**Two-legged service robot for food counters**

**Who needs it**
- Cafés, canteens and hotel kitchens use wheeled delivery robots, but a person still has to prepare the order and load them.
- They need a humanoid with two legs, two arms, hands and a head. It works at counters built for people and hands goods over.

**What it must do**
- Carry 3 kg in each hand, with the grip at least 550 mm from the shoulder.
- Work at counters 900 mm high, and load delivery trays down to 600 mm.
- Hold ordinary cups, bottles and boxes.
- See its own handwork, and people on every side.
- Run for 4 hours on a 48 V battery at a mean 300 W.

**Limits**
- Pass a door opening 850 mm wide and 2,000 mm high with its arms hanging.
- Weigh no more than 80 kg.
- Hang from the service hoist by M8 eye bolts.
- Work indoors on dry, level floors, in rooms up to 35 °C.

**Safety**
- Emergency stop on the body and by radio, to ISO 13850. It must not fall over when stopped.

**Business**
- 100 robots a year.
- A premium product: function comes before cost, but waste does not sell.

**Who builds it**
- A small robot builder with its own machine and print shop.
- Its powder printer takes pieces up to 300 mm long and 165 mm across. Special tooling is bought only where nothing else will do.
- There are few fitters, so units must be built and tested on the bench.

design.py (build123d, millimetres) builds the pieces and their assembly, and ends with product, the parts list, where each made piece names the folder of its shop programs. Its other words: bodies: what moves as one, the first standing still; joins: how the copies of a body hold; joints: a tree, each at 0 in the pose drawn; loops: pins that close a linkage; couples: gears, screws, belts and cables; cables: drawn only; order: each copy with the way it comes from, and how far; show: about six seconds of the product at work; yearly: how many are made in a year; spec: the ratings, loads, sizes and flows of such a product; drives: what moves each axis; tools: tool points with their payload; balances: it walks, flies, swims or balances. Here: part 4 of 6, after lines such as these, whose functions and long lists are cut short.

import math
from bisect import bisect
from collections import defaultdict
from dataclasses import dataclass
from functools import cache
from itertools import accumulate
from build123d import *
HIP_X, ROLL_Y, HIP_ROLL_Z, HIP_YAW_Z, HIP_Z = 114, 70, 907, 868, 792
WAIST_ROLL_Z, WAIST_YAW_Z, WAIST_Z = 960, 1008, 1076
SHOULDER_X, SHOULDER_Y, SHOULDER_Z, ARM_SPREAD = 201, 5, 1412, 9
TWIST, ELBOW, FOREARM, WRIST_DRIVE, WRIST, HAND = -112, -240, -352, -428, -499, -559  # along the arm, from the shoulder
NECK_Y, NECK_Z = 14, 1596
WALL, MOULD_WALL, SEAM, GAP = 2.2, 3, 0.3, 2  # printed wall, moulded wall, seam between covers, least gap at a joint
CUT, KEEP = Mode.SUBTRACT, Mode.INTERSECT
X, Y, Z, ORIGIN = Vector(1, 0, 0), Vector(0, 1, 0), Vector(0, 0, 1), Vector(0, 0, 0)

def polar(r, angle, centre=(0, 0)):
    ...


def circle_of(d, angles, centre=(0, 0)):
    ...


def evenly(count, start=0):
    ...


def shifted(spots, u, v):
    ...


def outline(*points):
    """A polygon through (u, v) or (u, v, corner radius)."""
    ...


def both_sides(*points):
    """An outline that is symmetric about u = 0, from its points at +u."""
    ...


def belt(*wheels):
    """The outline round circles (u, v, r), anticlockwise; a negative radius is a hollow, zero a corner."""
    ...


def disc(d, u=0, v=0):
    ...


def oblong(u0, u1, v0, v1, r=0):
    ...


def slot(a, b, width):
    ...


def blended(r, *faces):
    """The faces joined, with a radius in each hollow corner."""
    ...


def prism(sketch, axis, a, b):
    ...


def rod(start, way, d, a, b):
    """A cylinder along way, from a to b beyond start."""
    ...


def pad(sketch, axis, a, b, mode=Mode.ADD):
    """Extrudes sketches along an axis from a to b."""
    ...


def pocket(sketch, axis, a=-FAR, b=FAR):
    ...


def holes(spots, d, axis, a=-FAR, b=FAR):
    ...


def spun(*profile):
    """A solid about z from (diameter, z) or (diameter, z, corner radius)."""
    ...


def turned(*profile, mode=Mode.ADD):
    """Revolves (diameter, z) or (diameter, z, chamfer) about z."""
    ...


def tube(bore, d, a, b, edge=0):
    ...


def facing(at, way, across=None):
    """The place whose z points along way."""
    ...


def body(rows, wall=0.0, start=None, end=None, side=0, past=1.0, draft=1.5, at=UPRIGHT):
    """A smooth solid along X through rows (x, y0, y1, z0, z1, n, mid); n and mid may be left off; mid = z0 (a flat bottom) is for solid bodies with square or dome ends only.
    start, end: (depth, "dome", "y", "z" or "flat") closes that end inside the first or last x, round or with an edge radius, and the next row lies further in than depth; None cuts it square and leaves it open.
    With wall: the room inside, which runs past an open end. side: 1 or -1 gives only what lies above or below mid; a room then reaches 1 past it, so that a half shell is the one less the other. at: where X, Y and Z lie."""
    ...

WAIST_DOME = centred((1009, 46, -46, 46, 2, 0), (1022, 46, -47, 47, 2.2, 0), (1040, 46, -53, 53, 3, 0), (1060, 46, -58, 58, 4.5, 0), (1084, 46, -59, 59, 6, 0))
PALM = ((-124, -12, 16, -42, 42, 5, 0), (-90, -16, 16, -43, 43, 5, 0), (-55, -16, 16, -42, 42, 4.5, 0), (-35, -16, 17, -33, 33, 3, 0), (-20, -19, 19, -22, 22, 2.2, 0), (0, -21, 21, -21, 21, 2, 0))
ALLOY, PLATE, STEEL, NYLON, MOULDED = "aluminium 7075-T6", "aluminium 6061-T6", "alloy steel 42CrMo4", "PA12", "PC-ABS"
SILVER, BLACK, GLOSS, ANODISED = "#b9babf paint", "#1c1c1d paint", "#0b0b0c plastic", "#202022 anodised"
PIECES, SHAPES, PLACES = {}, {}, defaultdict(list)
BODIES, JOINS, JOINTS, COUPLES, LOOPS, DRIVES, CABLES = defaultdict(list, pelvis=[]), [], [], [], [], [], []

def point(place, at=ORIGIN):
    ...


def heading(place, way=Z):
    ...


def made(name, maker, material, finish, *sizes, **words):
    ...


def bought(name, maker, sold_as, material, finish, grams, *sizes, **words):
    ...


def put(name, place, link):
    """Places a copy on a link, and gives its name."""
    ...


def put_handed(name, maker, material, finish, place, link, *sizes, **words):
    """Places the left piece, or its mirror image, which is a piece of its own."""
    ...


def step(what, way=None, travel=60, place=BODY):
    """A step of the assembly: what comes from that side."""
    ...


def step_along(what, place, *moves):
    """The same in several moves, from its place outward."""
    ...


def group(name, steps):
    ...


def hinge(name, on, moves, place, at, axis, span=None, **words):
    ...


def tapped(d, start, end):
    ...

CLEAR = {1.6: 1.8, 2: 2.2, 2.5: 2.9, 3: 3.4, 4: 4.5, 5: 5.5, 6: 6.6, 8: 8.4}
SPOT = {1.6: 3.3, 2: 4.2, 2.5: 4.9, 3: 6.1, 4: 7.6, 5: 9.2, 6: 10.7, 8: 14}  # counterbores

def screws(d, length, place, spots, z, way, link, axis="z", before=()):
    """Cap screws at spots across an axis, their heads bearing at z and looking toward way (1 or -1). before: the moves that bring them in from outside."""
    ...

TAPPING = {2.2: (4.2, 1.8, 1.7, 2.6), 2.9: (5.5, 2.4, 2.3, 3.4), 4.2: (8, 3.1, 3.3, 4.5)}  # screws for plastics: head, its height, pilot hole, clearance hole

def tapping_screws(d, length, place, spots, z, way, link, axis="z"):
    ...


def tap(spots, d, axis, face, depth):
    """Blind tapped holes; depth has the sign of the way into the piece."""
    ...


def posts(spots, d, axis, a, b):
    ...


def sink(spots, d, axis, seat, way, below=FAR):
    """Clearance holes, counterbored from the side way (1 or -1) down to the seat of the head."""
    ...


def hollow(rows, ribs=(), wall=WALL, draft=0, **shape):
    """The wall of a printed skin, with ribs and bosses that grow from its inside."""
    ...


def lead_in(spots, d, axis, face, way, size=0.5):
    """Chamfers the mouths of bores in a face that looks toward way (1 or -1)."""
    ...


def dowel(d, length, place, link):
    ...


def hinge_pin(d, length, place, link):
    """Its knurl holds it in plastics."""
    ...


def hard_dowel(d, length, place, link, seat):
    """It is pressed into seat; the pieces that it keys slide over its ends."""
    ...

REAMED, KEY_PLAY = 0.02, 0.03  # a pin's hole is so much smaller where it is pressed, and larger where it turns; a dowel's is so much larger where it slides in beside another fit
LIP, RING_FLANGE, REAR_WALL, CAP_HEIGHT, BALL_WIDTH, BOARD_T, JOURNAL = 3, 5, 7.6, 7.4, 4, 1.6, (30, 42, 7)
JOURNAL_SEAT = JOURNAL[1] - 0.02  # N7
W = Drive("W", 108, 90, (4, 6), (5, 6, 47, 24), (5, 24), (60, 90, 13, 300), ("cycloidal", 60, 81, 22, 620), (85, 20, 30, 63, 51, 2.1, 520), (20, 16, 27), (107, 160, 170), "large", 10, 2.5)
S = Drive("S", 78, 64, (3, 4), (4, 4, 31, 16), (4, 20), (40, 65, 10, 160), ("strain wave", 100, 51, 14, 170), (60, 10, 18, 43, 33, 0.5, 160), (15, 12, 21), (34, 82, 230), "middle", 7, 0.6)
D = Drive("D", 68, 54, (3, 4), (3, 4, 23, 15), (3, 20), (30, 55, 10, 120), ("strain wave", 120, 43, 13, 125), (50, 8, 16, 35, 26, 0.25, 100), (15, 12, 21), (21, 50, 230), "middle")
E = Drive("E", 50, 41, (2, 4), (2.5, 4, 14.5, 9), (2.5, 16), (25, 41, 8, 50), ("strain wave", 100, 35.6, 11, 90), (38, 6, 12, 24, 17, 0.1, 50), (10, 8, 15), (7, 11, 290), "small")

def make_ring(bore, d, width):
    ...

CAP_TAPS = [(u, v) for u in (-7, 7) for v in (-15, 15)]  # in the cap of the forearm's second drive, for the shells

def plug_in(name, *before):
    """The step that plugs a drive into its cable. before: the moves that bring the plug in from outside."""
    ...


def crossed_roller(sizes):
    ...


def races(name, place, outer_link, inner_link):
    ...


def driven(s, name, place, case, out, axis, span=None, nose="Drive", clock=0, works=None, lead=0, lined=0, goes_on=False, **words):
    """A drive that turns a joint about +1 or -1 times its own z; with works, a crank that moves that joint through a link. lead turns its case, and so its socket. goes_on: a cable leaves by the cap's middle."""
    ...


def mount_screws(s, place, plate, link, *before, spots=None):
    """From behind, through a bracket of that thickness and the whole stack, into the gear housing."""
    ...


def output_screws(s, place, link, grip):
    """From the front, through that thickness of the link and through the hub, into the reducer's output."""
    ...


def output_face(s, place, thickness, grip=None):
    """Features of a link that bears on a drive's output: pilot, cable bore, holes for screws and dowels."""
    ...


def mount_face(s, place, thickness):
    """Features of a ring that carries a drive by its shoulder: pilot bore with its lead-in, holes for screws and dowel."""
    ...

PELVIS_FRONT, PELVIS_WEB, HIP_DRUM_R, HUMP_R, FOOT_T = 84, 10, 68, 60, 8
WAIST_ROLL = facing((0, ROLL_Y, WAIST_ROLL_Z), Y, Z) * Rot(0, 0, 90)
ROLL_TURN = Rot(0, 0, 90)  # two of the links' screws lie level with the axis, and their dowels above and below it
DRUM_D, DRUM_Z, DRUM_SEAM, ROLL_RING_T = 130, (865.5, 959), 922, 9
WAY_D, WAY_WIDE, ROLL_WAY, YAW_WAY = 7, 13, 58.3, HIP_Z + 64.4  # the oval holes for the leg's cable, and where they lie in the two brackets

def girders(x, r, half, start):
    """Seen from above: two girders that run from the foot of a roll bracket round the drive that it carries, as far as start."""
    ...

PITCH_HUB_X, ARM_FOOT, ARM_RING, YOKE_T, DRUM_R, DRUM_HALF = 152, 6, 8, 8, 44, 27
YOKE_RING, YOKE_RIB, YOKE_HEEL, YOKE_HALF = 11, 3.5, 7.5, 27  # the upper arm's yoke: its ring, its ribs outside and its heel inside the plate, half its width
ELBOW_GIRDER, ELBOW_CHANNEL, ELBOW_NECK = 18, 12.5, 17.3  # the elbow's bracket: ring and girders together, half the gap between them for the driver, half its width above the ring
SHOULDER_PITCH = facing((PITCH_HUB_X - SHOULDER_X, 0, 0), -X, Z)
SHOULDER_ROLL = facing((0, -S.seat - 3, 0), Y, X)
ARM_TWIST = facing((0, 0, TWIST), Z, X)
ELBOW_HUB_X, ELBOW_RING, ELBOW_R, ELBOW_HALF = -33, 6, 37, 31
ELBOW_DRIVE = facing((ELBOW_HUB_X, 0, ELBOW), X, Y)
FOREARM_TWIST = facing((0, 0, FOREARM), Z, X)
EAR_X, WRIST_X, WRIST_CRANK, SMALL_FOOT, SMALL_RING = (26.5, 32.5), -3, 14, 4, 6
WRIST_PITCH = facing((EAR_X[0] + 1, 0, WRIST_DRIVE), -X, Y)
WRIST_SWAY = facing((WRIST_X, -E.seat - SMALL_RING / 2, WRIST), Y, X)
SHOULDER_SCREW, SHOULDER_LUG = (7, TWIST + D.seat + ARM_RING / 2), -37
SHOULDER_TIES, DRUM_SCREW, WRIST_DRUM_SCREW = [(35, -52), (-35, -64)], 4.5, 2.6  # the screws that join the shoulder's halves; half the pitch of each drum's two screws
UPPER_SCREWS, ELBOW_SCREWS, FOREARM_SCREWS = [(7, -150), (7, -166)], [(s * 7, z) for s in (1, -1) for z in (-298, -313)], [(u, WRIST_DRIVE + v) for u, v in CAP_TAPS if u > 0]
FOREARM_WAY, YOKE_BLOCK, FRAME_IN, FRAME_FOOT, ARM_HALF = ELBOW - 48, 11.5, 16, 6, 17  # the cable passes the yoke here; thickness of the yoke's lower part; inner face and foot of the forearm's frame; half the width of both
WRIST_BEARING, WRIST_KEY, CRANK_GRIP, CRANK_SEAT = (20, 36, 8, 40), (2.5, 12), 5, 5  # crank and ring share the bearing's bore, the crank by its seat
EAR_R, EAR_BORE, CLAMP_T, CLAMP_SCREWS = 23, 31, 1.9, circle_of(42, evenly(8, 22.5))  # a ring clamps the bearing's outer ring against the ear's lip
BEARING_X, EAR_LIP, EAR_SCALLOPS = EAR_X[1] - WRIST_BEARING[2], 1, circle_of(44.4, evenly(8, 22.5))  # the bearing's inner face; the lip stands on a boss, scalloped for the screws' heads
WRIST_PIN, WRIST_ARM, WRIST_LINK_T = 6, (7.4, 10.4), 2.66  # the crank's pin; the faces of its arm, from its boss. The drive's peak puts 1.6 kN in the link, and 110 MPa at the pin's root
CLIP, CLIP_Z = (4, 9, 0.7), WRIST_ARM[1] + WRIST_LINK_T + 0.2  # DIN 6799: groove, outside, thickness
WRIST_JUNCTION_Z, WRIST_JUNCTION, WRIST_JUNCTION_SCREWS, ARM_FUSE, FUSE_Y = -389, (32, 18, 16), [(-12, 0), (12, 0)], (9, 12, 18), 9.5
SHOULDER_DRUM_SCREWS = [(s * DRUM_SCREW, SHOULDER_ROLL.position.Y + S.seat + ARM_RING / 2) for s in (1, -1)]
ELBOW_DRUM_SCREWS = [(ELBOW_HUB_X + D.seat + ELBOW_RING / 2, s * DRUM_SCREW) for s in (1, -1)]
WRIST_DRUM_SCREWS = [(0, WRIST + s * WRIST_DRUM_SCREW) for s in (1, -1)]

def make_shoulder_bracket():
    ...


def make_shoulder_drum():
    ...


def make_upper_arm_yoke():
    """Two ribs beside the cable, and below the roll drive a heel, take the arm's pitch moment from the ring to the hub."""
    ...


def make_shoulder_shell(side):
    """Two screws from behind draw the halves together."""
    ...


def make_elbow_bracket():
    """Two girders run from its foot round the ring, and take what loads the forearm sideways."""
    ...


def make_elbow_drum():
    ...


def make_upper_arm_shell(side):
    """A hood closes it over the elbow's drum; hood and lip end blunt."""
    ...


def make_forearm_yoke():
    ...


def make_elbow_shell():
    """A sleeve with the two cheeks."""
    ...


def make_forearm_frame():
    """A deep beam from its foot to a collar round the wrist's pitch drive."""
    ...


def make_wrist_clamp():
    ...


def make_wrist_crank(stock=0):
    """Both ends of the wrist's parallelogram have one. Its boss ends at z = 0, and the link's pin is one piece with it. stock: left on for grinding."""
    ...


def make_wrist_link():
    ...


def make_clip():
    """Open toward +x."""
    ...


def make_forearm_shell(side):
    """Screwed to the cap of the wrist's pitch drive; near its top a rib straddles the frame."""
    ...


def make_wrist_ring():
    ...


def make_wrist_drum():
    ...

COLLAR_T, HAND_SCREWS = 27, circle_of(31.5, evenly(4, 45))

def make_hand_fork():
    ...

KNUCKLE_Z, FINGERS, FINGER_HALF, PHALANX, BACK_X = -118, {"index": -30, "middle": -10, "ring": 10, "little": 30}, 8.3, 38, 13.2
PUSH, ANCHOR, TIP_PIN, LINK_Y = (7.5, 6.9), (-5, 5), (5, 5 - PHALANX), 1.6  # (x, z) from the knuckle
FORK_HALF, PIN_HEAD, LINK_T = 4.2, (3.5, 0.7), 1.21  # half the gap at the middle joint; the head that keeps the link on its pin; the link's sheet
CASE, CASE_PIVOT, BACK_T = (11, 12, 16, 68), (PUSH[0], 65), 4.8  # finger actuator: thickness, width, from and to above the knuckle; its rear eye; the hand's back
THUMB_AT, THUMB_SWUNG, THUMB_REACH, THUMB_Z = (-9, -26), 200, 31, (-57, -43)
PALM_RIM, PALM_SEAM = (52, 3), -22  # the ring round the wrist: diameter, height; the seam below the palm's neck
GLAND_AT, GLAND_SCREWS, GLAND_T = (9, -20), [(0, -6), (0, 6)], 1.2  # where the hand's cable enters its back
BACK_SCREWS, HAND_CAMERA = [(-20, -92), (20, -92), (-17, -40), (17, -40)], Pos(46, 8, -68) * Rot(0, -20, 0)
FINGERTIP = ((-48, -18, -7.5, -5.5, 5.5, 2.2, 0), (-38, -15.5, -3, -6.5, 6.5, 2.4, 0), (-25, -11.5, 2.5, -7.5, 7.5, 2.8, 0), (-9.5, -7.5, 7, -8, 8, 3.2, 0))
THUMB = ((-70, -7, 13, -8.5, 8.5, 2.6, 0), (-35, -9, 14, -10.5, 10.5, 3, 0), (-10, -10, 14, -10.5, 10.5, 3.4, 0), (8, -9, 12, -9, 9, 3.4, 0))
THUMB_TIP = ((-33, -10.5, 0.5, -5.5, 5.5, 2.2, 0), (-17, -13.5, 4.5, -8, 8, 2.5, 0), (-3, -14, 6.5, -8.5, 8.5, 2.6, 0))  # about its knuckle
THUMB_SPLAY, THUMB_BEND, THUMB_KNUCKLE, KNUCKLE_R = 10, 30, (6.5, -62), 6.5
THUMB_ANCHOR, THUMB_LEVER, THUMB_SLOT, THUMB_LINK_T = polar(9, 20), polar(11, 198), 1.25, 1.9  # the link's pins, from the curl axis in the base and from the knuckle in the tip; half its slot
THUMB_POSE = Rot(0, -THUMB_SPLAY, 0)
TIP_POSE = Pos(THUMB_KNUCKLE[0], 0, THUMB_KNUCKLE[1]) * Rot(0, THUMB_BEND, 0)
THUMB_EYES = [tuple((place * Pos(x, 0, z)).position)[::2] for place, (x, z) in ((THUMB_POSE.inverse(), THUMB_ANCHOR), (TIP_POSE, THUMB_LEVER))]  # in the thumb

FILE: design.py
def make_palm():
    with BuildPart() as palm:
        add(body(PALM, draft=0))
        pad(disc(13.8), "z", -1, 3)  # pilot
        pocket(disc(60) - disc(40), "z", -8, -7)  # the groove under its collar
        add(prism(disc(90), "z", PALM_SEAM - 0.8, PALM_SEAM).cut(body(PALM, 0.6, draft=0)), mode=CUT)
        add(spun((30, -PALM_RIM[1]), (PALM_RIM[0], -PALM_RIM[1], 1.2), (PALM_RIM[0], 0, 1.2), (30, 0)))
        pocket(oblong(BACK_X, 30, -60, 60), "z", -130, -8)
        pocket([oblong(y - FINGER_HALF - 0.3, y + FINGER_HALF + 0.3, -130, KNUCKLE_Z + 15) for y in FINGERS.values()], "x")
        pocket([oblong(y - CASE[1] / 2 - 0.3, y + CASE[1] / 2 + 0.3, KNUCKLE_Z + CASE[2] - 2, KNUCKLE_Z + CASE[3] + 0.6) for y in FINGERS.values()], "x", PUSH[0] - CASE[0] / 2 - 0.4, 30)
        pocket([oblong(y - 2.4, y + 2.4, -110, -45) for y in FINGERS.values()], "x", 5, 30)
        pocket([oblong(-12, 12, -47, -13, 2), oblong(-33, 33, -49.6, -44.5)], "x", 2, 30)  # controller and wires
        holes([(0, 0)], 8, "z", -20, 4)
        holes([(THUMB_AT[1] + 9, -46.7)], 3.5, "x", -4, 4)  # for the thumb's wires
        holes(shifted([(0, 0), ANCHOR, CASE_PIVOT], 0, KNUCKLE_Z), 2.45, "y")
        pocket(oblong(-40, THUMB_AT[0] + 9, -60, THUMB_AT[1] + 13, 6), "z", THUMB_Z[0] - 0.5, THUMB_Z[1] + 0.5)
        pocket(oblong(-40, THUMB_AT[0] + 5.5, THUMB_AT[1] - 6.6, THUMB_AT[1] + 6.6), "z", THUMB_Z[0] - 35.1, THUMB_Z[0])
        tap(BACK_SCREWS, TAPPING[2.2][2], "x", BACK_X, -10)
        tap(HAND_SCREWS, 4, "z", 0, -7)  # for inserts
    return palm.part


def make_hand_back():
    with BuildPart() as back:
        pad(both_sides((38, KNUCKLE_Z + 15, 1), (38, -48, 20), (21, -8.3, 3)), "x", BACK_X, BACK_X + BACK_T)
        pad(oblong(-12, 28, -84, -60, 5), "x", BACK_X + BACK_T, 44)
        for y in FINGERS.values():  # the servos swing into these
            pocket(outline((BACK_X, KNUCKLE_Z + 14), (BACK_X + 2.4, KNUCKLE_Z + 14), (BACK_X, KNUCKLE_Z + CASE_PIVOT[1])), "y", y - CASE[1] / 2 - 0.3, y + CASE[1] / 2 + 0.3)
        add(HAND_CAMERA * prism(oblong(-13, 60, -60, 30), "y", -60, 60), mode=CUT)
        holes(BACK_SCREWS, TAPPING[2.2][3], "x")
        for y in (-10, 10):
            add(HAND_CAMERA * rod((0, y, 0), -X, CLEAR[3], 0, 60), mode=CUT)
            add(HAND_CAMERA * rod((0, y, 0), -X, SPOT[3], 18, 60), mode=CUT)
        holes([GLAND_AT], 6, "x")  # cable way
        holes(shifted(GLAND_SCREWS, *GLAND_AT), TAPPING[2.2][2], "x")
    return back.part


def make_gland():
    with BuildPart() as gland:
        pad(slot(*GLAND_SCREWS, 7), "z", 0, GLAND_T)
        turned((3.05, -3), (5.8, -3), (5.8, 4, 1), (3.05, 4))
        holes([(0, 0)], 3.05, "z")
        holes(GLAND_SCREWS, TAPPING[2.2][3], "z")
    return gland.part


def make_hand_camera():
    with BuildPart() as camera:
        pad(oblong(-13, 16, -17, 17, 10), "y", -42, 42)
        fillet(camera.edges().group_by(Axis.Y)[0] + camera.edges().group_by(Axis.Y)[-1], 7)
        pocket(slot((1.5, -26), (1.5, 26), 12), "z", -18, -16)
        tap([(-10, 0), (10, 0)], 3, "x", -13, 7)
    return camera.part


def make_proximal():
    with BuildPart() as phalanx:
        pad(belt((3, -8, 4.9), (-3, -16, 5), (0, -PHALANX, 8)), "y", -FINGER_HALF, FINGER_HALF)
        pad(belt((0, 0, 4.2), (3, -8, 5), (*PUSH, 3.2)), "y", -FINGER_HALF, FINGER_HALF)
        pad(oblong(-8.4, 16, -FINGER_HALF - 0.1, FINGER_HALF + 0.1, 3), "z", -60, 30, KEEP)
        pocket([oblong(-20, 20, -15, 20), oblong(-5.2, 5.2, -60, 20)], "y", -3.5, 3.5)
        pocket(oblong(-20, 20, -60, 11 - PHALANX), "y", -FORK_HALF, FORK_HALF)
        holes([(0, 0), PUSH], 2.7, "y")
        holes([(0, -PHALANX)], 2.45, "y")
    return phalanx.part


def make_distal():
    """About the middle joint."""
    pin = (TIP_PIN[0], TIP_PIN[1] + PHALANX)
    with BuildPart() as phalanx:
        add(body(FINGERTIP, draft=0, start=(4, "dome")))
        pad(belt((0, 0, 5), (-5, -11, 0), (5, -11, 0), (*pin, 2.6)), "y", 0.3 - FORK_HALF, LINK_Y - 0.3)
        holes([(0, 0)], 2.7, "y")
        holes([pin], 1.95, "y")
    return phalanx.part


def make_finger_link():
    length = math.dist(ANCHOR, TIP_PIN)
    with BuildPart() as link:
        pad(belt((0, 0, 2.6), (4.6, -4.6, -3), (length - 4.2, -4.6, -3), (length, 0, 2.3), (length - 4.2, 4.6, -3), (4.6, 4.6, -3)), "z", 0, LINK_T)
        holes([(0, 0)], 2.7, "z")
        holes([(length, 0)], 2.2, "z")
    return link.part


def make_headed_pin(d, length):
    with BuildPart() as pin:
        turned((0, 0), (d, 0, d / 10), (d, length), (PIN_HEAD[0], length), (PIN_HEAD[0], length + PIN_HEAD[1], 0.15), (0, length + PIN_HEAD[1]))
    return pin.part


def headed_pin(d, length, place, link):
    return put(bought(f"Headed pin {d:g}x{length:g}", make_headed_pin, f"flat-head hinge pin {d:g} x {length:g}, knurled at its tip", "stainless steel", "bright steel", 0.2, d, length), place, link)


def make_actuator_case():
    with BuildPart() as case:
        pad(oblong(-CASE[0] / 2, CASE[0] / 2, -CASE[1] / 2, CASE[1] / 2, 1), "z", CASE[2], CASE[3])
        holes([(0, 0)], 4.1, "z", 0, 42)
        holes([(0, CASE_PIVOT[1])], 2.56, "y")
    return case.part


def make_actuator_rod():
    with BuildPart() as ram:
        pad(disc(4), "z", PUSH[1], 40)
        pad(disc(5, 0, PUSH[1]), "y", -1.3, 1.3)
        holes([(0, PUSH[1])], 2.48, "y")
    return ram.part


def make_servo_case(across):
    """A micro gear motor with a worm stage; its output lies along z, or across at z = 0."""
    with BuildPart() as case:
        pad(oblong(-5.5, 5.5, -6.5, 6.5, 1), "z", -34, 5 * across)
        if across:
            holes([(0, 0)], 7.1, "y")
        else:
            holes([(0, 0)], 5.1, "z", -8, 1)
    return case.part


def make_servo_output(across):
    with BuildPart() as output:
        if across:
            pad(disc(7), "y", -6.5, 6.5)
            pocket(oblong(-1.52, 1.52, -1.52, 1.52), "y")
        else:
            pad(disc(5), "z", -7.9, 1)
            pad(disc(5) & oblong(-2, 2, -2, 2), "z", 1, 13)
    return output.part


def make_key():
    with BuildPart() as key:
        pad(oblong(-1.5, 1.5, -1.5, 1.5), "y", -11, 11)
    return key.part


THUMB_SQUARES = (4.04, 3.04)  # for the swing servo's shaft, and for the key


def make_thumb_base(broached=True):
    """About the swing axis, its arm along x."""
    middle, end = sum(THUMB_Z) / 2, THUMB_REACH + 12.5
    with BuildPart() as base:
        pad(belt((0, 0, 5.5), (THUMB_REACH - 19, -9.5, -4), (THUMB_REACH - 12, -11.5, 0), (end, -11.5, 0), (end, 11.5, 0), (THUMB_REACH - 12, 11.5, 0), (THUMB_REACH - 19, 9.5, -4)), "z", *THUMB_Z)
        pad(outline((-9, THUMB_Z[0]), (end, THUMB_Z[0], 9), (end, THUMB_Z[1], 4), (-9, THUMB_Z[1])), "y", -20, 20, KEEP)
        pocket(oblong(THUMB_REACH - 13, THUMB_REACH + 20, -8.6, 8.6, 3.5), "z")
        holes(shifted([THUMB_ANCHOR], THUMB_REACH, middle), 2.5 - REAMED, "y")
        for size, (u, v), axis in zip(THUMB_SQUARES, ((0, 0), (THUMB_REACH, middle)), "zy"):
            pocket(oblong(u - size / 2, u + size / 2, v - size / 2, v + size / 2) if broached else disc(round(size), u, v), axis)
    return base.part


def make_thumb():
    """About the curl axis. Its servo goes in from the top, and its link from the fork at the knuckle."""
    x, z = THUMB_KNUCKLE
    with BuildPart() as thumb:
        add(body(THUMB, draft=0, end=(5, "flat")))
        pad(belt((x, z, KNUCKLE_R), (20, z + 10, 0), (20, 5, 0), (-20, 5, 0), (-20, z + 14, 0), (*polar(KNUCKLE_R + 2.1, 156, THUMB_KNUCKLE), -2)), "y", -20, 20, KEEP)
        pocket([oblong(8.3, 20, -12, 20), oblong(-20, -8.3, -12, 20)], "x")
        pocket(oblong(-5.6, 5.6, -6.6, 6.6), "z", -34, 10)
        pocket(oblong(5.6, 20, -6, 10), "y")  # for the base's pin
        pocket(oblong(-20, 20, -80, z + 10), "y", -FORK_HALF, FORK_HALF)
        pocket(outline((5.6, 0), (5.6, -36), (-6, z + 13), (-6, z), (11.7, z), (11.7, 0)), "y", -THUMB_SLOT, THUMB_SLOT)
        holes([(0, 0)], 4.8, "y")
        holes([THUMB_KNUCKLE], 2.45, "y")
        holes([(0, -14)], 3.5, "x", -20, 0)  # for the servo's wires
    return thumb.part


def make_thumb_tip():
    """About the knuckle. The link lies between its two tongues."""
    with BuildPart() as tip:
        add(body(THUMB_TIP, draft=0))
        fillet(tip.edges().group_by(Axis.Z)[0], 4)
        pocket([disc(2 * KNUCKLE_R + 0.8), outline((0, 0), (-20, -11), (-20, 5), (20, 5), (20, -6), (0, -6))], "y")
        pad(belt((0, 0, 5), (*THUMB_LEVER, 2.8), (-11, -11, 0), (2, -11, 0)), "y", 0.3 - FORK_HALF, FORK_HALF - 0.3)
        pocket(oblong(-20, -2.8, -7.5, 10), "y", -THUMB_SLOT, THUMB_SLOT)
        holes([(0, 0)], 2.7, "y")
        holes([THUMB_LEVER], 1.95, "y")
    return tip.part


def make_thumb_link():
    """Flat, with the thumb's x and z as its x and y; it is bent round the servo."""
    upper, lower = THUMB_EYES
    with BuildPart() as link:
        pad(belt((*upper, 2.4), (2.7, -38, -4), (*lower, 2.4), (4.7, -38.5, 6)), "z", -THUMB_LINK_T / 2, THUMB_LINK_T / 2)
        holes([upper], 2.7, "z")
        holes([lower], 2.2, "z")
    return link.part


def make_block(x, y, z, r=2, spots=(), d=3, through=False):
    """The case of a bought module, standing on z = 0."""
    with BuildPart() as block:
        pad(oblong(-x / 2, x / 2, -y / 2, y / 2, r), "z", 0, z)
        if spots:
            holes(spots, CLEAR[d] if through else d, "z", 0, z if through else 2.5 * d)
    return block.part


def module(name, sold_as, material, finish, grams, size, spots=(), d=3, through=False):
    threads = {"threads": [tapped(d, (*p, 0), (*p, 2.5 * d)) for p in spots]} if spots and not through else {}
    return bought(name, make_block, sold_as, material, finish, grams, *size, min(size[:2]) / 12, spots, d, through, **threads)


def hand(at, link):
    n = at.side
    palm = put_handed("Palm", make_palm, NYLON, BLACK, at, link)
    PIECES["Insert M3"], SHAPES["Insert M3"] = {"bought": "INSERT M3x6"}, make_insert
    inserts = [put("Insert M3", at * Pos(*p, 0), link) for p in HAND_SCREWS]
    JOINS.extend([insert, palm, "press"] for insert in inserts)
    steps, fingers = [step(palm), step(inserts, Z, 20, at)], []
    actuator = "micro linear servo actuator, coreless motor, planetary stage and self-locking lead screw, an eye at each end, 12 V, 130 N, stroke 14"
    bought("Finger actuator case", make_actuator_case, actuator, "aluminium, steel", "black plastic", 20)
    bought("Finger actuator rod", make_actuator_rod, actuator, "stainless steel", "bright steel", 3)
    for name, y in FINGERS.items():
        knuckle, (near, far, bar, case, ram) = at * Pos(0, y, KNUCKLE_Z), (f"{n} {name}{part}" for part in ("", " tip", " link", " servo", " rod"))
        proximal = put(made("Proximal phalanx", make_proximal, NYLON, BLACK), knuckle.reversed, near)
        distal = put_handed("Distal phalanx", make_distal, NYLON, BLACK, knuckle * Pos(0, 0, -PHALANX), far)
        lie = facing((ANCHOR[0], LINK_Y, ANCHOR[1]), Y, (TIP_PIN[0] - ANCHOR[0], 0, TIP_PIN[1] - ANCHOR[1]))
        coupler = put(made("Finger link", make_finger_link, "stainless steel 304", "stainless steel"), (knuckle * lie).reversed, bar)
        unit = [put(f"Finger actuator {part}", knuckle * Pos(PUSH[0], 0, 0), on) for part, on in (("case", case), ("rod", ram))]
        pins = [kind(d, length, knuckle * facing((x, -length / 2, z), Y), on) for kind, d, length, (x, z), on in ((headed_pin, 2, 6, TIP_PIN, far), (hinge_pin, 2.5, 16, (0, -PHALANX), near), (dowel, 2.5, 16, PUSH, ram))]
        JOINS.extend([[pins[0], distal, "press"], [pins[1], proximal, "press"], [pins[2], unit[1], "press"]])
        hinge(near, link, near, knuckle, ORIGIN, Y, (0, 85))
        hinge(far, near, far, knuckle, (0, 0, -PHALANX), Y)
        hinge(bar, link, bar, knuckle, (ANCHOR[0], LINK_Y, ANCHOR[1]), Y)
        hinge(case, link, case, knuckle, (CASE_PIVOT[0], 0, CASE_PIVOT[1]), Y)
        JOINTS.append({"name": ram, "type": "slide", "on": case, "moves": ram, "at": point(knuckle, (PUSH[0], 0, CASE[2])), "axis": heading(knuckle, -Z), "range": [0, 14]})
        LOOPS.append({"between": [bar, far], "at": point(knuckle, (TIP_PIN[0], LINK_Y, TIP_PIN[1])), "axis": heading(knuckle, Y)})
        LOOPS.append({"between": [near, ram], "at": point(knuckle, (PUSH[0], 0, PUSH[1])), "axis": heading(knuckle, Y)})
        DRIVES.append({"joint": near, "by": unit, "rated": 0.9, "peak": 1, "speed": 115, "brake": True})  # no brake: the screw locks itself, as the thumb's worms do
        fingers.append(group(near, [group(far, [step(distal), step(coupler, Y, 15, at), step(pins[0], Y, 15, at)]), step(proximal), step_along(f"@{far}", at, Vector(TIP_PIN[0] - ANCHOR[0], 0, TIP_PIN[1] - ANCHOR[1]) / 2, -Z * 40),
                                    step(pins[1], Y, 25, at), step(unit, Z, 30, at), step(pins[2], Y, 25, at)]))
        steps.append(step(f"@{near}", X, 40, at))
    axles = [hinge_pin(2.5, 80, at * facing((x, -40, KNUCKLE_Z + z), Y), link) for x, z in ((0, 0), ANCHOR, CASE_PIVOT)]
    JOINS.extend([axle, palm, "press"] for axle in axles)

    swing, curl, servo = f"{n} thumb swing", f"{n} thumb curl", "micro servo, coreless motor, planetary and self-locking worm stages, 12 V, 0.3 N m, "
    root, turned_out = at * Pos(*THUMB_AT, THUMB_Z[0] - 1), at * Pos(*THUMB_AT, 0) * Rot(0, 0, THUMB_SWUNG)
    joint = turned_out * Pos(THUMB_REACH, 0, sum(THUMB_Z) / 2)
    splayed, bent, far, bar = joint * THUMB_POSE, joint * THUMB_POSE * TIP_POSE, f"{n} thumb tip", f"{n} thumb link"
    units = []
    for kind, across_, case_at, out_at, case_on, out_on in (("swing", False, root, turned_out * Pos(0, 0, THUMB_Z[0] - 1), link, swing), ("curl", True, joint * THUMB_POSE, joint, curl, swing)):
        sold_as = servo + ("cross output with a 3 mm square bore" if across_ else "4 mm square shaft")
        units.append([put(bought(f"Thumb {kind} servo case", make_servo_case, sold_as, "aluminium, steel", "black plastic", 17, across_), case_at, case_on),
                      put(bought(f"Thumb {kind} servo output", make_servo_output, sold_as, "stainless steel", "bright steel", 2.4, across_), out_at.reversed, out_on)])
    base = put(made("Thumb base", make_thumb_base, ALLOY, ANODISED), turned_out.reversed, swing)
    thumb = put(made("Thumb", make_thumb, NYLON, BLACK), splayed.reversed, curl)
    tip = put(made("Thumb tip", make_thumb_tip, NYLON, BLACK), bent.reversed, far)
    coupler = put(made("Thumb link", make_thumb_link, "stainless steel 304", "stainless steel"), splayed * facing(ORIGIN, -Y * at.hand, X * at.hand), bar)
    pins = [kind(d, length, place * facing((x, -length / 2, z), Y), on) for kind, d, length, place, (x, z), on in ((hinge_pin, 2, 7, bent, THUMB_LEVER, far), (hinge_pin, 2.5, 16, bent, (0, 0), curl), (dowel, 2.5, 22, joint, THUMB_ANCHOR, swing))]
    key = put(bought("Thumb key", make_key, "key steel DIN 6880, 3 x 3 x 22", "steel C45", "bright steel", 1.6), joint.reversed, swing)
    hinge(swing, link, swing, root, ORIGIN, Z, (180 - THUMB_SWUNG, 270 - THUMB_SWUNG))
    hinge(curl, swing, curl, joint, ORIGIN, Y, (THUMB_SPLAY - 45, THUMB_SPLAY + 5))
    hinge(far, curl, far, bent, ORIGIN, Y)
    hinge(bar, swing, bar, joint, (THUMB_ANCHOR[0], 0, THUMB_ANCHOR[1]), Y)
    LOOPS.append({"between": [bar, far], "at": point(bent, (THUMB_LEVER[0], 0, THUMB_LEVER[1])), "axis": heading(bent, Y)})
    DRIVES.extend({"joint": name, "by": unit, "rated": 0.3, "peak": 0.45, "speed": 115, "brake": True} for name, unit in zip((swing, curl), units))
    controller = put(module("Hand controller", "six-channel hand servo controller, 48 V in, 12 V 3 A out, CAN", "FR4", "green", 9, (32, 22, 7)), at * facing((2, 0, -30), X, Z), link)
    back = put_handed("Hand back", make_hand_back, NYLON, BLACK, at, link)
    gland = put(bought("Cable gland", make_gland, "flanged strain relief for a cable of 3", "PA6", "black plastic", 0.3), at * facing((BACK_X + BACK_T, *GLAND_AT), X, Y), link)
    camera = put(bought("Hand camera", make_hand_camera, "short-range stereo depth camera, GMSL2 on one coaxial cable that also feeds it, 12 V 1.5 W", "aluminium, glass", ANODISED, 75, threads=[tapped(3, (-13, y, 0), (-6, y, 0)) for y in (-10, 10)]), (at * HAND_CAMERA).reversed, link)
    JOINS.extend([[units[0][1], base, "glue"], [key, base, "glue"], [key, units[1][1], "glue"], [units[1][0], thumb, "glue"], *([pin, seat, "press"] for pin, seat in zip(pins, (tip, thumb, base))), [units[0][0], palm, "glue"], [controller, palm, "glue"]])
    thumb_steps = [group(far, [step(tip), step(coupler, Z, 30, splayed), step(pins[0], Y, 15, joint)]), group(curl, [step(thumb), step(units[1], Z, 50, splayed), step(f"@{far}", -Z, 80, splayed), step(pins[1], Y, 25, joint)]),
                   group(f"{n} thumb", [step(base), step(units[0], -Z, 30, at), step(f"@{curl}", X, 40, turned_out), step(key, Y, 30, joint), step(pins[2], Y, 30, joint)]),
                   group(f"{n} hand back", [step(back), step(camera, X, 30, at * HAND_CAMERA), screws(3, 10, at * HAND_CAMERA, [(-10, 0), (10, 0)], -18, -1, link, "x"),
                                            step(gland, X, 15, at), tapping_screws(2.2, 6.5, at, shifted(GLAND_SCREWS, *GLAND_AT), BACK_X + BACK_T + GLAND_T, 1, link, "x")])]
    steps += [step(axles, Y, 100, at), step(f"@{n} thumb", -X, 50, at), step(controller, X, 30, at), step(f"@{n} hand back", X, 30, at), tapping_screws(2.2, 13, at, BACK_SCREWS, BACK_X + BACK_T, 1, link, "x")]
    return group(f"{n} fingers", [*fingers, *thumb_steps, *steps])


def make_insert():
    with BuildPart() as insert:
        tube(3, 4, -6, 0)
    return insert.part


def round_liner(place, link):
    return put(bought("Cable liner round", make_ring, f"silicone tube 5.5 x {WAY_D}, cut to {YOKE_BLOCK}", "silicone", "black rubber", 0.2, 5.5, WAY_D, YOKE_BLOCK), place, link)

def arm(side):
    """The whole arm, from its shoulder pitch drive down."""
    n, top = side.side, side * Pos(SHOULDER_X, SHOULDER_Y, SHOULDER_Z)
    at = top * Rot(0, -ARM_SPREAD, 0)
    shoulder, upper, twist, forearm, lower, crank_link, rod_link, wrist, hand_link = (f"{n} {part}" for part in ("shoulder", "upper arm", "elbow bracket", "forearm", "lower forearm", "wrist crank", "wrist link", "wrist", "hand"))
    pitch_at, roll_at, twist_at, elbow_at, turn_at, crank_at, sway_at = top * SHOULDER_PITCH, top * SHOULDER_ROLL, at * ARM_TWIST, at * ELBOW_DRIVE, at * FOREARM_TWIST, at * WRIST_PITCH, at * WRIST_SWAY
    steps = [driven(S, f"{n} shoulder pitch", pitch_at, "torso", shoulder, 1, (-60, 170), lead=-90, lined=ARM_FOOT), driven(S, f"{n} shoulder roll", roll_at, shoulder, upper, -1, (-10 - ARM_SPREAD, 130 - ARM_SPREAD), clock=-ARM_SPREAD, lead=-90, lined=YOKE_T),
             driven(D, f"{n} arm twist", twist_at, upper, twist, 1, (-90, 90), lined=ARM_FOOT), driven(D, f"{n} elbow", elbow_at, twist, forearm, -1, (0, 125), lead=180, lined=1),
             driven(E, f"{n} forearm twist", turn_at, forearm, lower, 1, (-90, 90), lead=180, lined=FRAME_FOOT)]
    hinge(f"{n} wrist pitch", lower, wrist, at, (sum(EAR_X) / 2, 0, WRIST), -X, (-60, 60))
    steps += [driven(E, crank_link, crank_at, lower, crank_link, 1, nose="Tapped", works=f"{n} wrist pitch"), driven(E, f"{n} wrist deviation", sway_at, wrist, hand_link, 1, (-35, 35)), hand(at * Pos(WRIST_X, 0, HAND), hand_link)]
    link_x = EAR_X[0] + 1 + WRIST_ARM[1] + 0.1
    hinge(rod_link, crank_link, rod_link, at, (link_x, WRIST_CRANK, WRIST_DRIVE), X)
    LOOPS.append({"between": [rod_link, wrist], "at": point(at, (link_x, WRIST_CRANK, WRIST)), "axis": heading(at, X)})
    come = lambda what, way, travel=70: step(what, way, travel, at)

    bracket = put_handed("Shoulder bracket", make_shoulder_bracket, ALLOY, ANODISED, top, shoulder)
    drum = put_handed("Shoulder drum", make_shoulder_drum, NYLON, BLACK, top, shoulder)
    yoke = put_handed("Upper arm yoke", make_upper_arm_yoke, ALLOY, ANODISED, at, upper)
    caps = [put_handed(f"Shoulder {name} shell", make_shoulder_shell, NYLON, SILVER, at, upper, s) for name, s in (("front", -1), ("rear", 1))]
    steps += [step(f"@{n} shoulder pitch drive"), step(bracket, X, 30, top), output_screws(S, pitch_at, shoulder, ARM_FOOT), come(f"@{n} shoulder roll drive", -Y, 90), mount_screws(S, roll_at, ARM_RING, shoulder), plug_in(f"{n} shoulder roll", Y * 50),
              come(drum, Y, 90), screws(2.5, 6, top, SHOULDER_DRUM_SCREWS, -S.od / 2 - 2.5, -1, shoulder),
              group(upper, [step(yoke), come(f"@{n} arm twist drive", -Z), screws(D.mount[0], 35, twist_at, D.mount_spots, D.seat + YOKE_RING, 1, upper), plug_in(f"{n} arm twist", -Y * 20)]), come(f"@{upper}", -Y, 100), output_screws(S, at * SHOULDER_ROLL, upper, 3),
              come(caps[0], -Y), come(caps[1], Y), screws(2.5, 8, at, [(s * SHOULDER_SCREW[0], SHOULDER_SCREW[1]) for s in (1, -1)], SHOULDER_LUG - 2, -1, upper, "x"), tapping_screws(2.9, 13, at, SHOULDER_TIES, 4, 1, upper, "y")]

    bracket = put(made("Elbow bracket", make_elbow_bracket, ALLOY, ANODISED), at.reversed, twist)
    drum = put(made("Elbow drum", make_elbow_drum, NYLON, BLACK), at.reversed, twist)
    halves = [put_handed(f"Upper arm {name} shell", make_upper_arm_shell, NYLON, SILVER, at, twist, s) for name, s in (("front", -1), ("rear", 1))]
    yoke = put(made("Forearm yoke", make_forearm_yoke, ALLOY, ANODISED), at.reversed, forearm)
    sleeve = put_handed("Elbow shell", make_elbow_shell, NYLON, SILVER, at, forearm)
    liner = round_liner(at * facing((ELBOW_HUB_X, 0, FOREARM_WAY), X), forearm)
    fuse = put(module("Forearm fuse", "in-line holder with a 7.5 A time-lag fuse, 58 V; return and CAN pass through", "PA6, brass", "black plastic", 3, ARM_FUSE), at * facing((ELBOW_HUB_X + YOKE_BLOCK, FUSE_Y, FOREARM_WAY), X, Y), forearm)
    JOINS.extend([[liner, yoke, "glue"], [fuse, yoke, "glue"]])
    steps += [come(bracket, -Z), output_screws(D, twist_at, twist, ARM_FOOT), come(f"@{n} elbow drive", -X), mount_screws(D, elbow_at, ELBOW_GIRDER, twist), plug_in(f"{n} elbow"), come(drum, X),
              screws(2.5, 6, at, ELBOW_DRUM_SCREWS, ELBOW - D.od / 2 - 2.2, -1, twist), come(halves[0], -Y), come(halves[1], Y),
              screws(2.5, 10, at, [(s * y, z) for s in (1, -1) for y, z in UPPER_SCREWS], -7.5, -1, twist, "x"),
              group(forearm, [step(yoke), come(liner, X, 15), come(f"@{n} forearm twist drive", -Z), mount_screws(E, turn_at, SMALL_RING, forearm), plug_in(f"{n} forearm twist"), come(fuse, X, 30)]),
              come(f"@{forearm}", -X, 80), output_screws(D, elbow_at, forearm, 3),
              come(sleeve, -Z, 160), screws(2.5, 8, at, ELBOW_SCREWS, ELBOW_HUB_X - 2, -1, forearm, "x")]

    frame = put(made("Forearm frame", make_forearm_frame, ALLOY, ANODISED), at.reversed, lower)
    lever_at = at * (Pos(0, 0, WRIST - WRIST_DRIVE) * WRIST_PITCH)
    rollers = races(crossed_roller(WRIST_BEARING), at * facing((BEARING_X, 0, WRIST), X), lower, wrist)
    cranks = [put(made("Wrist crank", make_wrist_crank, STEEL, "blackened steel"), place.reversed, on) for place, on in ((crank_at, crank_link), (lever_at, wrist))]
    PIECES["Wrist clip"], SHAPES["Wrist clip"] = {"bought": f"DIN6799 {CLIP[0]}", "finish": "blackened steel"}, make_clip
    clips = [put("Wrist clip", (at * facing((EAR_X[0] + 1 + CLIP_Z, WRIST_CRANK, z), X, -Y)).reversed, on) for z, on in ((WRIST_DRIVE, crank_link), (WRIST, wrist))]
    clamp = put(made("Wrist bearing clamp", make_wrist_clamp, "stainless steel 304", "stainless steel"), at * facing((EAR_X[1], 0, WRIST), X, Y), lower)
    coupler = put(made("Wrist link", make_wrist_link, "phosphor bronze", "bronze"), (at * facing((link_x, WRIST_CRANK, WRIST), X, Z)).reversed, rod_link)
    ring = put_handed("Wrist ring", make_wrist_ring, ALLOY, ANODISED, at, wrist)
    keys = [hard_dowel(*WRIST_KEY, lever_at * Pos(*p, 5 - WRIST_KEY[1]), wrist, ring) for p in E.key_spots]
    junction = put(module("Wrist junction", "potted junction block with keyed plugs, 48 V 8 A and CAN to three branches, one shielded 50 ohm coaxial feed-through, 6 GHz", "PA6, copper", "black plastic", 12, WRIST_JUNCTION, WRIST_JUNCTION_SCREWS, 2.5, True),
                   at * facing((FRAME_IN, 0, WRIST_JUNCTION_Z), -X, Y), lower)
    drum = put_handed("Wrist drum", make_wrist_drum, NYLON, BLACK, at, wrist)
    fork = put(made("Hand fork", make_hand_fork, ALLOY, ANODISED), at * Pos(WRIST_X * (1 - side.hand), 0, 0), hand_link)
    halves = [put_handed(f"Forearm {name} shell", make_forearm_shell, NYLON, SILVER, at, lower, s) for name, s in (("front", -1), ("rear", 1))]
    JOINS.extend([[rollers[0], frame, "press"], [rollers[1], cranks[1], "press"], *([clip, crank, "snap"] for clip, crank in zip(clips, cranks))])
    steps += [come(frame, -Z), output_screws(E, turn_at, lower, FRAME_FOOT), come(f"@{crank_link} drive", -X), screws(2, 8, crank_at, E.mount_spots, -2.8, -1, lower), mount_screws(E, crank_at, 0, lower), plug_in(crank_link),
              come(junction, -X, 30), screws(2.5, 25, at, shifted(WRIST_JUNCTION_SCREWS, 0, WRIST_JUNCTION_Z), FRAME_IN - WRIST_JUNCTION[2], -1, lower, "x"),
              come(rollers, X, 20), come(clamp, X, 20), screws(2, 8, at, shifted(CLAMP_SCREWS, 0, WRIST), EAR_X[0], -1, lower, "x"), come(cranks, X, 20), output_screws(E, crank_at, crank_link, CRANK_GRIP),
              group(wrist, [step(ring), come(keys, X, 20), come(f"@{n} wrist deviation drive", -Y), mount_screws(E, sway_at, SMALL_RING, wrist), plug_in(f"{n} wrist deviation"), come(drum, Y),
                            screws(2, 5, at, WRIST_DRUM_SCREWS, WRIST_X - 27, -1, wrist, "x")]),
              come(f"@{wrist}", -X), screws(2.5, 10, lever_at, E.output_spots, -CRANK_GRIP, -1, wrist), come(coupler, X, 20), come(clips, Y, 20), come(halves[0], -Y), come(halves[1], Y),
              screws(2, 6, crank_at, CAP_TAPS, E.length + 2, 1, lower),
              group(hand_link, [step(f"@{n} fingers"), come(fork, Z, 30), screws(3, 10, at * Pos(WRIST_X, 0, 0), HAND_SCREWS, HAND + 4, 1, hand_link)]), come(f"@{hand_link}", -Y), output_screws(E, sway_at, hand_link, 3.5)]
    return [group(f"{n} arm", steps), step(f"@{n} arm", X, 100, side), mount_screws(S, pitch_at, SIDE_X[1] - SIDE_X[0], "torso", X * -30 * side.hand, Y * 150), plug_in(f"{n} shoulder pitch", -Z * 8, Y * 150)]


# ---------------------------------------------------------------- waist
WAIST_YAW = facing((0, 0, WAIST_YAW_Z), -Z, X)
WAIST_HUB_X, WAIST_DRUM_D, WAIST_DRUM_Z = 49, 94, 929
WAIST_PITCH = facing((WAIST_HUB_X, 0, WAIST_Z), -X, Z)
WAIST_DRUM_SCREWS, DOME_SCREWS = circle_of(S.pcd + 3, (250, 290)), [(-12, 1021), (12, 1021)]
UPRIGHT_T, YAW_BLOCK, CUP_R, CUP_Z = 11, (20, 19, 36), 42.7, 997  # the yaw bracket's upright, and its buttresses: half length, from and to y; the roll bracket's girders


def make_waist_roll_bracket():
    """Girders round the yaw drive take the torso's pitch moment into the foot."""
    seat, foot, half = WAIST_YAW_Z - S.seat, ROLL_Y - FOOT_T, 35
    with BuildPart() as bracket:
        pad(belt((0, WAIST_ROLL_Z, half), (half, CUP_Z, 0), (-half, CUP_Z, 0)), "y", foot, ROLL_Y)
        pad(belt((0, 0, CUP_R), (half, foot, 0), (-half, foot, 0)), "z", seat - FOOT_T, seat)
        pad([piece for girder in girders(0, CUP_R, half, -14) for piece in (girder - disc(S.od + 0.8)).faces()], "z", seat, CUP_Z)
        output_face(W, WAIST_ROLL * ROLL_TURN, FOOT_T)
        mount_face(S, WAIST_YAW, FOOT_T)
        holes(WAIST_DRUM_SCREWS, 3, "z", seat - FOOT_T, seat)
    return bracket.part


def make_waist_drum():
    d, low, seat = WAIST_DRUM_D, WAIST_DRUM_Z, WAIST_YAW_Z - S.seat - FOOT_T
    hips, swept = [(s * HIP_X, HIP_ROLL_Z) for s in (1, -1)], math.hypot(DRUM_D / 2, DRUM_Z[1] - HIP_ROLL_Z) - 0.3
    with BuildPart() as drum:
        add(spun((0, low), (d - 8, low), (d - 2, low + 7), (d, low + 12), (d, WAIST_YAW_Z - 10), (d - 3, WAIST_YAW_Z - 7), (d - 3, WAIST_YAW_Z), (0, WAIST_YAW_Z)))
        pad(belt((0, WAIST_ROLL_Z, 30), (39, WAIST_YAW_Z - 32, 3), (-39, WAIST_YAW_Z - 32, 3)), "y", 22, ROLL_Y - FOOT_T - 6)  # toward the roll drive
        holes(hips, 2 * swept, "y")  # the hip drums swing through here
        add(spun((0, low + WALL), (d - 10, low + WALL), (d - 7, low + 6), (d - 7, WAIST_YAW_Z + 1), (0, WAIST_YAW_Z + 1)).cut(*posts(hips, 2 * swept + 3, "y", -60, 60)), mode=CUT)
        pocket(belt((0, WAIST_ROLL_Z, 27), (42.5, seat - 1, 0), (42.5, WAIST_YAW_Z + 1, 0), (-42.5, WAIST_YAW_Z + 1, 0), (-42.5, seat - 1, 0)), "y", 12, 70)
        for y, z in ((17, seat - 2), (13, WAIST_YAW_Z - 9), (35, WAIST_ROLL_Z - 12)):  # that opening's edges are blunt
            pocket(oblong(-d, d, y, 70), "z", z, WAIST_YAW_Z)
        pad([slot(p, (p[0] * 1.1, p[1] * 1.1), 8.4) for p in WAIST_DRUM_SCREWS], "z", low + 1.5, seat)
        sink(WAIST_DRUM_SCREWS, 3, "z", seat - 3, -1, 4)
        pocket([slot(polar(d / 2 - 5, a), polar(d / 2 + 2, a), 1.6) for a in (240, 270, 300)], "z", 955, 975)  # vents
    return drum.part


def make_waist_yaw_bracket():
    """Buttresses on both sides of the upright take the torso's roll moment into the foot."""
    x, top, (long, near, far) = WAIST_HUB_X - W.seat, WAIST_YAW_Z + FOOT_T, YAW_BLOCK
    blocks = [oblong(*sorted((s * near, s * far)), top, top + 11) for s in (1, -1)]
    with BuildPart() as bracket:
        pad(disc(84) & oblong(-50, 50, -far, far), "z", WAIST_YAW_Z, top)
        pad(blended(5, disc(W.od, 0, WAIST_Z), oblong(-far, far, top, WAIST_Z - 30)), "x", x - UPRIGHT_T, x)
        pad(blocks, "x", -long, x)
        pad((oblong(-far, far, top, WAIST_Z - 41) - oblong(-near, near, top, WAIST_Z, 3.3) - disc(W.od + 1, 0, WAIST_Z)).faces(), "x", x, long)
        pad((oblong(-near, near, top, top + 3.3) - oblong(-near, near, top, WAIST_Z, 3.3)).faces(), "x", -long, x)
        output_face(S, WAIST_YAW, FOOT_T)
        mount_face(W, WAIST_PITCH, UPRIGHT_T)
        pocket(oblong(-5, 5, top, top + 11, 4.9), "x")  # cable way
        holes([(0, 0)], S.link_bore, "z", WAIST_YAW_Z, top + 4)
        for s in (1, -1):
            tap(DOME_SCREWS, 3, "y", s * far, -s * 9)
    return bracket.part


def make_waist_dome():
    """The front half; the rear one is the same."""
    with BuildPart() as dome:
        add(hollow(WAIST_DOME, posts(DOME_SCREWS, 9, "y", -70, -YAW_BLOCK[2]), side=-1))
        pocket([disc(88, 0, WAIST_Z), oblong(-44, 44, WAIST_Z, WAIST_Z + 20)], "x", 41, 60)
        pocket([disc(88, 0, WAIST_Z), oblong(-44, 44, WAIST_Z, WAIST_Z + 20)], "x", -60, -41)
        pocket(disc(W.od + 2, 0, WAIST_Z), "x")
        for s in (1, -1):  # blunt edges beside that cut
            pocket(outline((s * 34.5, WAIST_Z + 20), (s * 34.5, WAIST_Z - 30, 30), (s * 38, WAIST_Z - 45), (s * 60, WAIST_Z - 45), (s * 60, WAIST_Z + 20)), "y")
        sink(DOME_SCREWS, 3, "y", -YAW_BLOCK[2] - 3, -1, 4)
    return dome.part


# ---------------------------------------------------------------- torso frame, battery and electronics
FLOOR_Z, TOP_Z, SIDE_X, FRAME_HALF, SKIN_PLATE = (1140, 1148), (1445, 1453), (111, 119), 53, 3.04
FRONT_Y, REAR_Y = SHOULDER_Y - FRAME_HALF - SKIN_PLATE, SHOULDER_Y + FRAME_HALF + SKIN_PLATE
CHEEK_X = (WAIST_HUB_X + 4, WAIST_HUB_X - W.length - 5)
CHEEK_SCREWS = [(x, y) for x in CHEEK_X for y in (-28, 28)]
SIDE_SCREWS = [(SHOULDER_Y + s * y, sum(z) / 2) for y, z in ((36, FLOOR_Z), (30, TOP_Z)) for s in (1, -1)]
FLOOR_KEY, FLOOR_KEY_DEPTH, FLOOR_DOWELS = (4, 20), 12, [(SHOULDER_Y + s * 46, sum(FLOOR_Z) / 2) for s in (1, -1)]  # two dowels take the waist's pitch moment into each side
PLATE_SCREWS = [(s * 115, z) for s in (1, -1) for z in (1160, 1410)]
REAR_SHELL_SCREWS = [(s * 115, z) for s in (1, -1) for z in (1200, 1370)]
FRONT_SHELL_SCREWS = [(s * 103, z, depth) for s in (1, -1) for z, depth in ((1178, 27), (1258, 31))]
CHEST_SCREWS = [(s * x, z) for s in (1, -1) for x, z in ((70, 1302), (68, 1412))]
SERVICE_SCREWS = [(s * 76, z) for s in (1, -1) for z in (1310, 1418)]
BELLY_SCREWS, COLLAR_SCREWS = [(s * 80, y) for y in (-30, 36) for s in (1, -1)], [(s * 60, SHOULDER_Y) for s in (1, -1)]
SPEAKER_WAY = 1352
GRILLE_SCREWS, BATTERY_SCREWS = [(-34, 1352), (34, 1352)], [(SHOULDER_Y + 38, z) for z in (1180, 1270)]
BATTERY_GAP = 2  # at each side of the pack, which is made to 0.5; laminated shims are peeled to fill it under the screws
BATTERY, COMPUTER, POWER_BOARD = (2 * (SIDE_X[0] - BATTERY_GAP), 2 * FRAME_HALF - 13, 186), (110, 70, 90), (150, 80)
COMPUTER_Z, POWER_Z, CONTROL_Z, FAN_AT, STANDOFF = 1382, 1200, 1285, (46, 1382), 6
COMPUTER_SCREWS, POWER_SCREWS, CONTROL_SCREWS = ([(s * x, t * z) for s in (1, -1) for t in (1, -1)] for x, z in ((12, 28), (70, 35), (42, 20)))
FAN_SCREWS, RELAY_AT, RELAY, RELAY_SCREWS = [(-20, 20), (20, -20)], (66, 1280), (28, 50, 20), [(0, -18), (0, 18)]
FAN, FAN_HOLE, FINS = (50, 10), 44, range(23, 72, 3)  # the fans' size, their holes in the plate, and the heat sink's fins at each side, which cover those
AMPLIFIER_Y, AMPLIFIER, AMPLIFIER_SCREWS = -21, (40, 20, 10), [(-16, 0), (16, 0)]
HOIST_POINTS, HOIST_HOLE = [(s * 88, 31) for s in (1, -1)], 17  # M8 sockets for eye bolts, behind the neck
NECK_YAW = facing((0, NECK_Y, TOP_Z[1] + E.seat), -Z, X)


def make_waist_cheek(outer):
    x = CHEEK_X[not outer] - 4
    with BuildPart() as cheek:
        pad(belt((0, WAIST_Z, 35), (42, FLOOR_Z[0], 0), (-42, FLOOR_Z[0], 0)), "x", x, x + 8)
        if outer:
            output_face(W, WAIST_PITCH, 8)
        else:
            holes([(0, WAIST_Z)], JOURNAL_SEAT, "x", x + 1, x + 8)
            holes([(0, WAIST_Z)], JOURNAL[1] - 4, "x")
            lead_in([(0, WAIST_Z)], JOURNAL_SEAT, "x", x + 8, 1)
        pocket(slot((-12, 1123), (12, 1123), 16), "x")
        tap([(x + 4, y) for y in (-28, 28)], 5, "z", FLOOR_Z[0], -15)
    return cheek.part


def make_torso_floor():
    with BuildPart() as floor:
        pad(oblong(-SIDE_X[0], SIDE_X[0], SHOULDER_Y - FRAME_HALF, SHOULDER_Y + FRAME_HALF), "z", *FLOOR_Z)
        pocket([oblong(-34, 38, -34, 44, 10), oblong(68, 98, -16, 22, 8), oblong(-98, -66, -16, 22, 8)], "z")
        sink(CHEEK_SCREWS, 5, "z", FLOOR_Z[0] + 2.8, 1)
        holes(BELLY_SCREWS, TAPPING[2.9][3], "z")
        holes(BELLY_SCREWS, 6.5, "z", FLOOR_Z[0] + 4)
        for s in (1, -1):
            tap(SIDE_SCREWS[:2], 4, "x", s * SIDE_X[0], -s * 13)
            tap(FLOOR_DOWELS, FLOOR_KEY[0] - REAMED, "x", s * SIDE_X[0], -s * (FLOOR_KEY_DEPTH + 2))
    return floor.part


def make_torso_side():
    """The left one, about the shoulder axis; turned round, it is the right one."""
    def local(spots):
        return [(y - SHOULDER_Y, z) for y, z in spots]

    with BuildPart() as plate:
        pad(both_sides((FRAME_HALF, FLOOR_Z[0]), (FRAME_HALF, 1424), (38, TOP_Z[1])), "x", *SIDE_X)
        pocket([oblong(-31, 31, 1162, 1288, 12), slot((-27, 1308), (-27, 1332), 18), slot((27, 1308), (27, 1332), 18)], "x")
        mount_face(S, facing((PITCH_HUB_X, 0, SHOULDER_Z), -X, -Y), SIDE_X[1] - SIDE_X[0])
        holes(local(SIDE_SCREWS), CLEAR[4], "x")
        holes(local(FLOOR_DOWELS), FLOOR_KEY[0] + KEY_PLAY, "x")
        pocket([slot((y, z), (y, z + math.copysign(8, z - 1300)), SPOT[4]) for y, z in local(SIDE_SCREWS)], "x", SIDE_X[0] + 3.5)  # the heads' seats, open to the edge
        holes([(s * y, z) for y, z in local(BATTERY_SCREWS) for s in (1, -1)], CLEAR[4], "x")
        holes(GRILLE_SCREWS, 3, "x")
        holes([(0, SPEAKER_WAY)], WAY_D, "x")  # the speaker's lead, in a liner
        for s in (1, -1):
            tap([p for p in PLATE_SCREWS + REAR_SHELL_SCREWS if p[0] > 0], 4, "y", s * FRAME_HALF, -s * 13)
    return plate.part


def make_torso_top():
    with BuildPart() as top:
        pad(oblong(-SIDE_X[0], SIDE_X[0], SHOULDER_Y - 38, SHOULDER_Y + 38), "z", *TOP_Z)
        pocket([oblong(72, 98, -19, 18, 8), oblong(-98, -72, -19, 18, 8), slot((40, -10), (40, 26), 14), slot((-40, -10), (-40, 26), 14)], "z")
        mount_face(E, NECK_YAW, TOP_Z[1] - TOP_Z[0])
        holes(COLLAR_SCREWS, TAPPING[2.9][3], "z")
        holes(HOIST_POINTS, 8, "z")
        holes(shifted(AMPLIFIER_SCREWS, 0, AMPLIFIER_Y), 2.5, "z")
        for s in (1, -1):
            tap(SIDE_SCREWS[2:], 4, "x", s * SIDE_X[0], -s * 11)
    return top.part


def make_hoist_socket():
    with BuildPart() as socket:
        pad(outline(*circle_of(15, evenly(6))), "z", 0, 25)
        pad(disc(8), "z", -8, 0)
        tap([(0, 0)], 8, "z", 25, -15)
    return socket.part


def make_torso_plate(rear):
    """Flat, with the robot's x and z as its x and y."""
    with BuildPart() as plate:
        pad(oblong(-SIDE_X[1] - 2, SIDE_X[1] + 2, FLOOR_Z[0] + 8, 1424, 4), "z", 0, SKIN_PLATE)
        holes(PLATE_SCREWS, CLEAR[4], "z")
        if rear:
            holes(REAR_SHELL_SCREWS, CLEAR[4], "z")
            holes(shifted(COMPUTER_SCREWS, 0, COMPUTER_Z) + shifted(CONTROL_SCREWS, 0, CONTROL_Z) + shifted(RELAY_SCREWS, *RELAY_AT) + SERVICE_SCREWS + shifted(POWER_SCREWS, 0, POWER_Z), CLEAR[3], "z")
            holes([p for s in (1, -1) for p in shifted(FAN_SCREWS, s * FAN_AT[0], FAN_AT[1])], CLEAR[3], "z")
            holes([(s * FAN_AT[0], FAN_AT[1]) for s in (1, -1)], FAN_HOLE, "z")
            pocket([oblong(-56, 56, 1172, 1228, 10), oblong(84, 104, 1170, 1400, 9), oblong(-104, -84, 1170, 1400, 9), oblong(-60, 60, 1322, 1344, 10)], "z")
        else:
            holes([p[:2] for p in FRONT_SHELL_SCREWS], TAPPING[4.2][3], "z")
            holes(CHEST_SCREWS, TAPPING[2.9][3], "z")
            pocket([oblong(-88, -8, 1166, 1284, 14), oblong(8, 88, 1166, 1284, 14), oblong(-54, 54, 1302, 1406, 14), oblong(72, 102, 1320, 1394, 12), oblong(-102, -72, 1320, 1394, 12)], "z")
    return plate.part


def make_battery():
    with BuildPart() as pack:
        pad(oblong(-BATTERY[1] / 2, BATTERY[1] / 2, 0, BATTERY[2], 6), "x", -BATTERY[0] / 2, BATTERY[0] / 2)
        pad(both_sides((BATTERY[0] / 2 - 3, -BATTERY[1] / 2), (BATTERY[0] / 2, 8 - BATTERY[1] / 2), (BATTERY[0] / 2, BATTERY[1] / 2)), "z", 0, BATTERY[2], KEEP)  # its lead-in
        pocket(oblong(-100, 100, -1, 3), "y")  # it stands on two feet, clear of the screws in the floor
        for s in (1, -1):
            tap(shifted(BATTERY_SCREWS, -SHOULDER_Y, -FLOOR_Z[1]), 4, "x", s * BATTERY[0] / 2, -s * 12)
    return pack.part


def make_computer():
    """Its heat sink's fins stand before the fans' holes and reach to the plate, so all their air runs along them."""
    wide, high, deep = COMPUTER
    with BuildPart() as computer:
        pad(oblong(-wide / 2, wide / 2, -high / 2, high / 2, 5), "z", 26, deep)
        pad(oblong(-FINS[-1] - 1, FINS[-1] + 1, -high / 2, high / 2, 2), "z", 26, 30)
        pad([oblong(s * x - 0.4, s * x + 0.4, 3 - high / 2, high / 2 - 3) for x in FINS for s in (1, -1)], "z", 0.5, 26)
        pocket([oblong(u - 4.5, u + 4.5, v - 4, v + 4) for s in (1, -1) for u, v in shifted(FAN_SCREWS, s * FAN_AT[0], 0)], "z", 0, 4)  # over the heads of the fans' screws
        pad([disc(8, *p) for p in COMPUTER_SCREWS], "z", 0, 26)
        tap(COMPUTER_SCREWS, 3, "z", 0, 8)
    return computer.part


def make_power_board():
    with BuildPart() as board:
        pad(oblong(-POWER_BOARD[0] / 2, POWER_BOARD[0] / 2, -POWER_BOARD[1] / 2, POWER_BOARD[1] / 2, 3), "z", 0, BOARD_T)
        holes(POWER_SCREWS, 3.2, "z")
    return board.part


def make_fan():
    with BuildPart() as fan:
        pad(oblong(-FAN[0] / 2, FAN[0] / 2, -FAN[0] / 2, FAN[0] / 2, 4), "z", 0, FAN[1])
        holes([(0, 0)], 47, "z")
        pad([disc(20), *[slot((0, 0), polar(23, a), 2.4) for a in evenly(4, 45)]], "z", 7.5, 10)
        pad([disc(20), *[slot(polar(8, a), polar(21, a + 25), 2) for a in evenly(7)]], "z", 1, 7.5)
        holes(FAN_SCREWS, 3, "z")
    return fan.part


# ---------------------------------------------------------------- torso covers
COLLAR_Z, FLANK_Z, FLANK_D, CHEST_CAMERA_Z, DISPLAY_Y, DISPLAY_Z, MIC_R = 1450, 1092, 54, 1318, -87, 1397, 34
CHEST = ((0, 1286, 400), (90, 1292, 36), (103, 1385, 200), (116, COLLAR_Z), (116, 1500))
BELLY = {-1: ((66, 1129, 42), (98, 1088, 70), (106, 1042), (140, 1042), (140, 1000)), 1: ((86, 1076, 30), (106, 1042), (140, 1042), (140, 1000))}
SERVICE = (84, 1300, 1430, 16)  # half width, from, to, corner
TORSO_GATES = {-1: (146, 1268), 1: (-146, 1268)}  # of the front and the rear shell
ROOF_Z, ROOF_LEAN = 1465, 3  # beside the collar the shells' inside leans from the parting, for the mould to shut on
CHEST_CAMERA = facing((0, -113.5, CHEST_CAMERA_Z), Y, X)
BELLY_CAMERA = Pos(0, -89.5, 1086) * Rot(29, 0, 0) * facing(ORIGIN, Y, X)
CAMERA_SEAT, CAMERA_EARS = 7, [(-50, 0), (50, 0)]
STOP_AT, SOCKET_AT, SWITCH_AT, REAR_SCANNER_AT, REAR_CAMERA_AT, SERVICE_Y = (0, 1384), (-52, 1324), (34, 1326), (0, 1326), (57, 1326), 104


def armhole(inset=0):
    return belt((0, 1409, 49 - inset), (-4, 1364, 50 - inset), (0, 1318, 42 - inset), (4, 1364, 50 - inset))
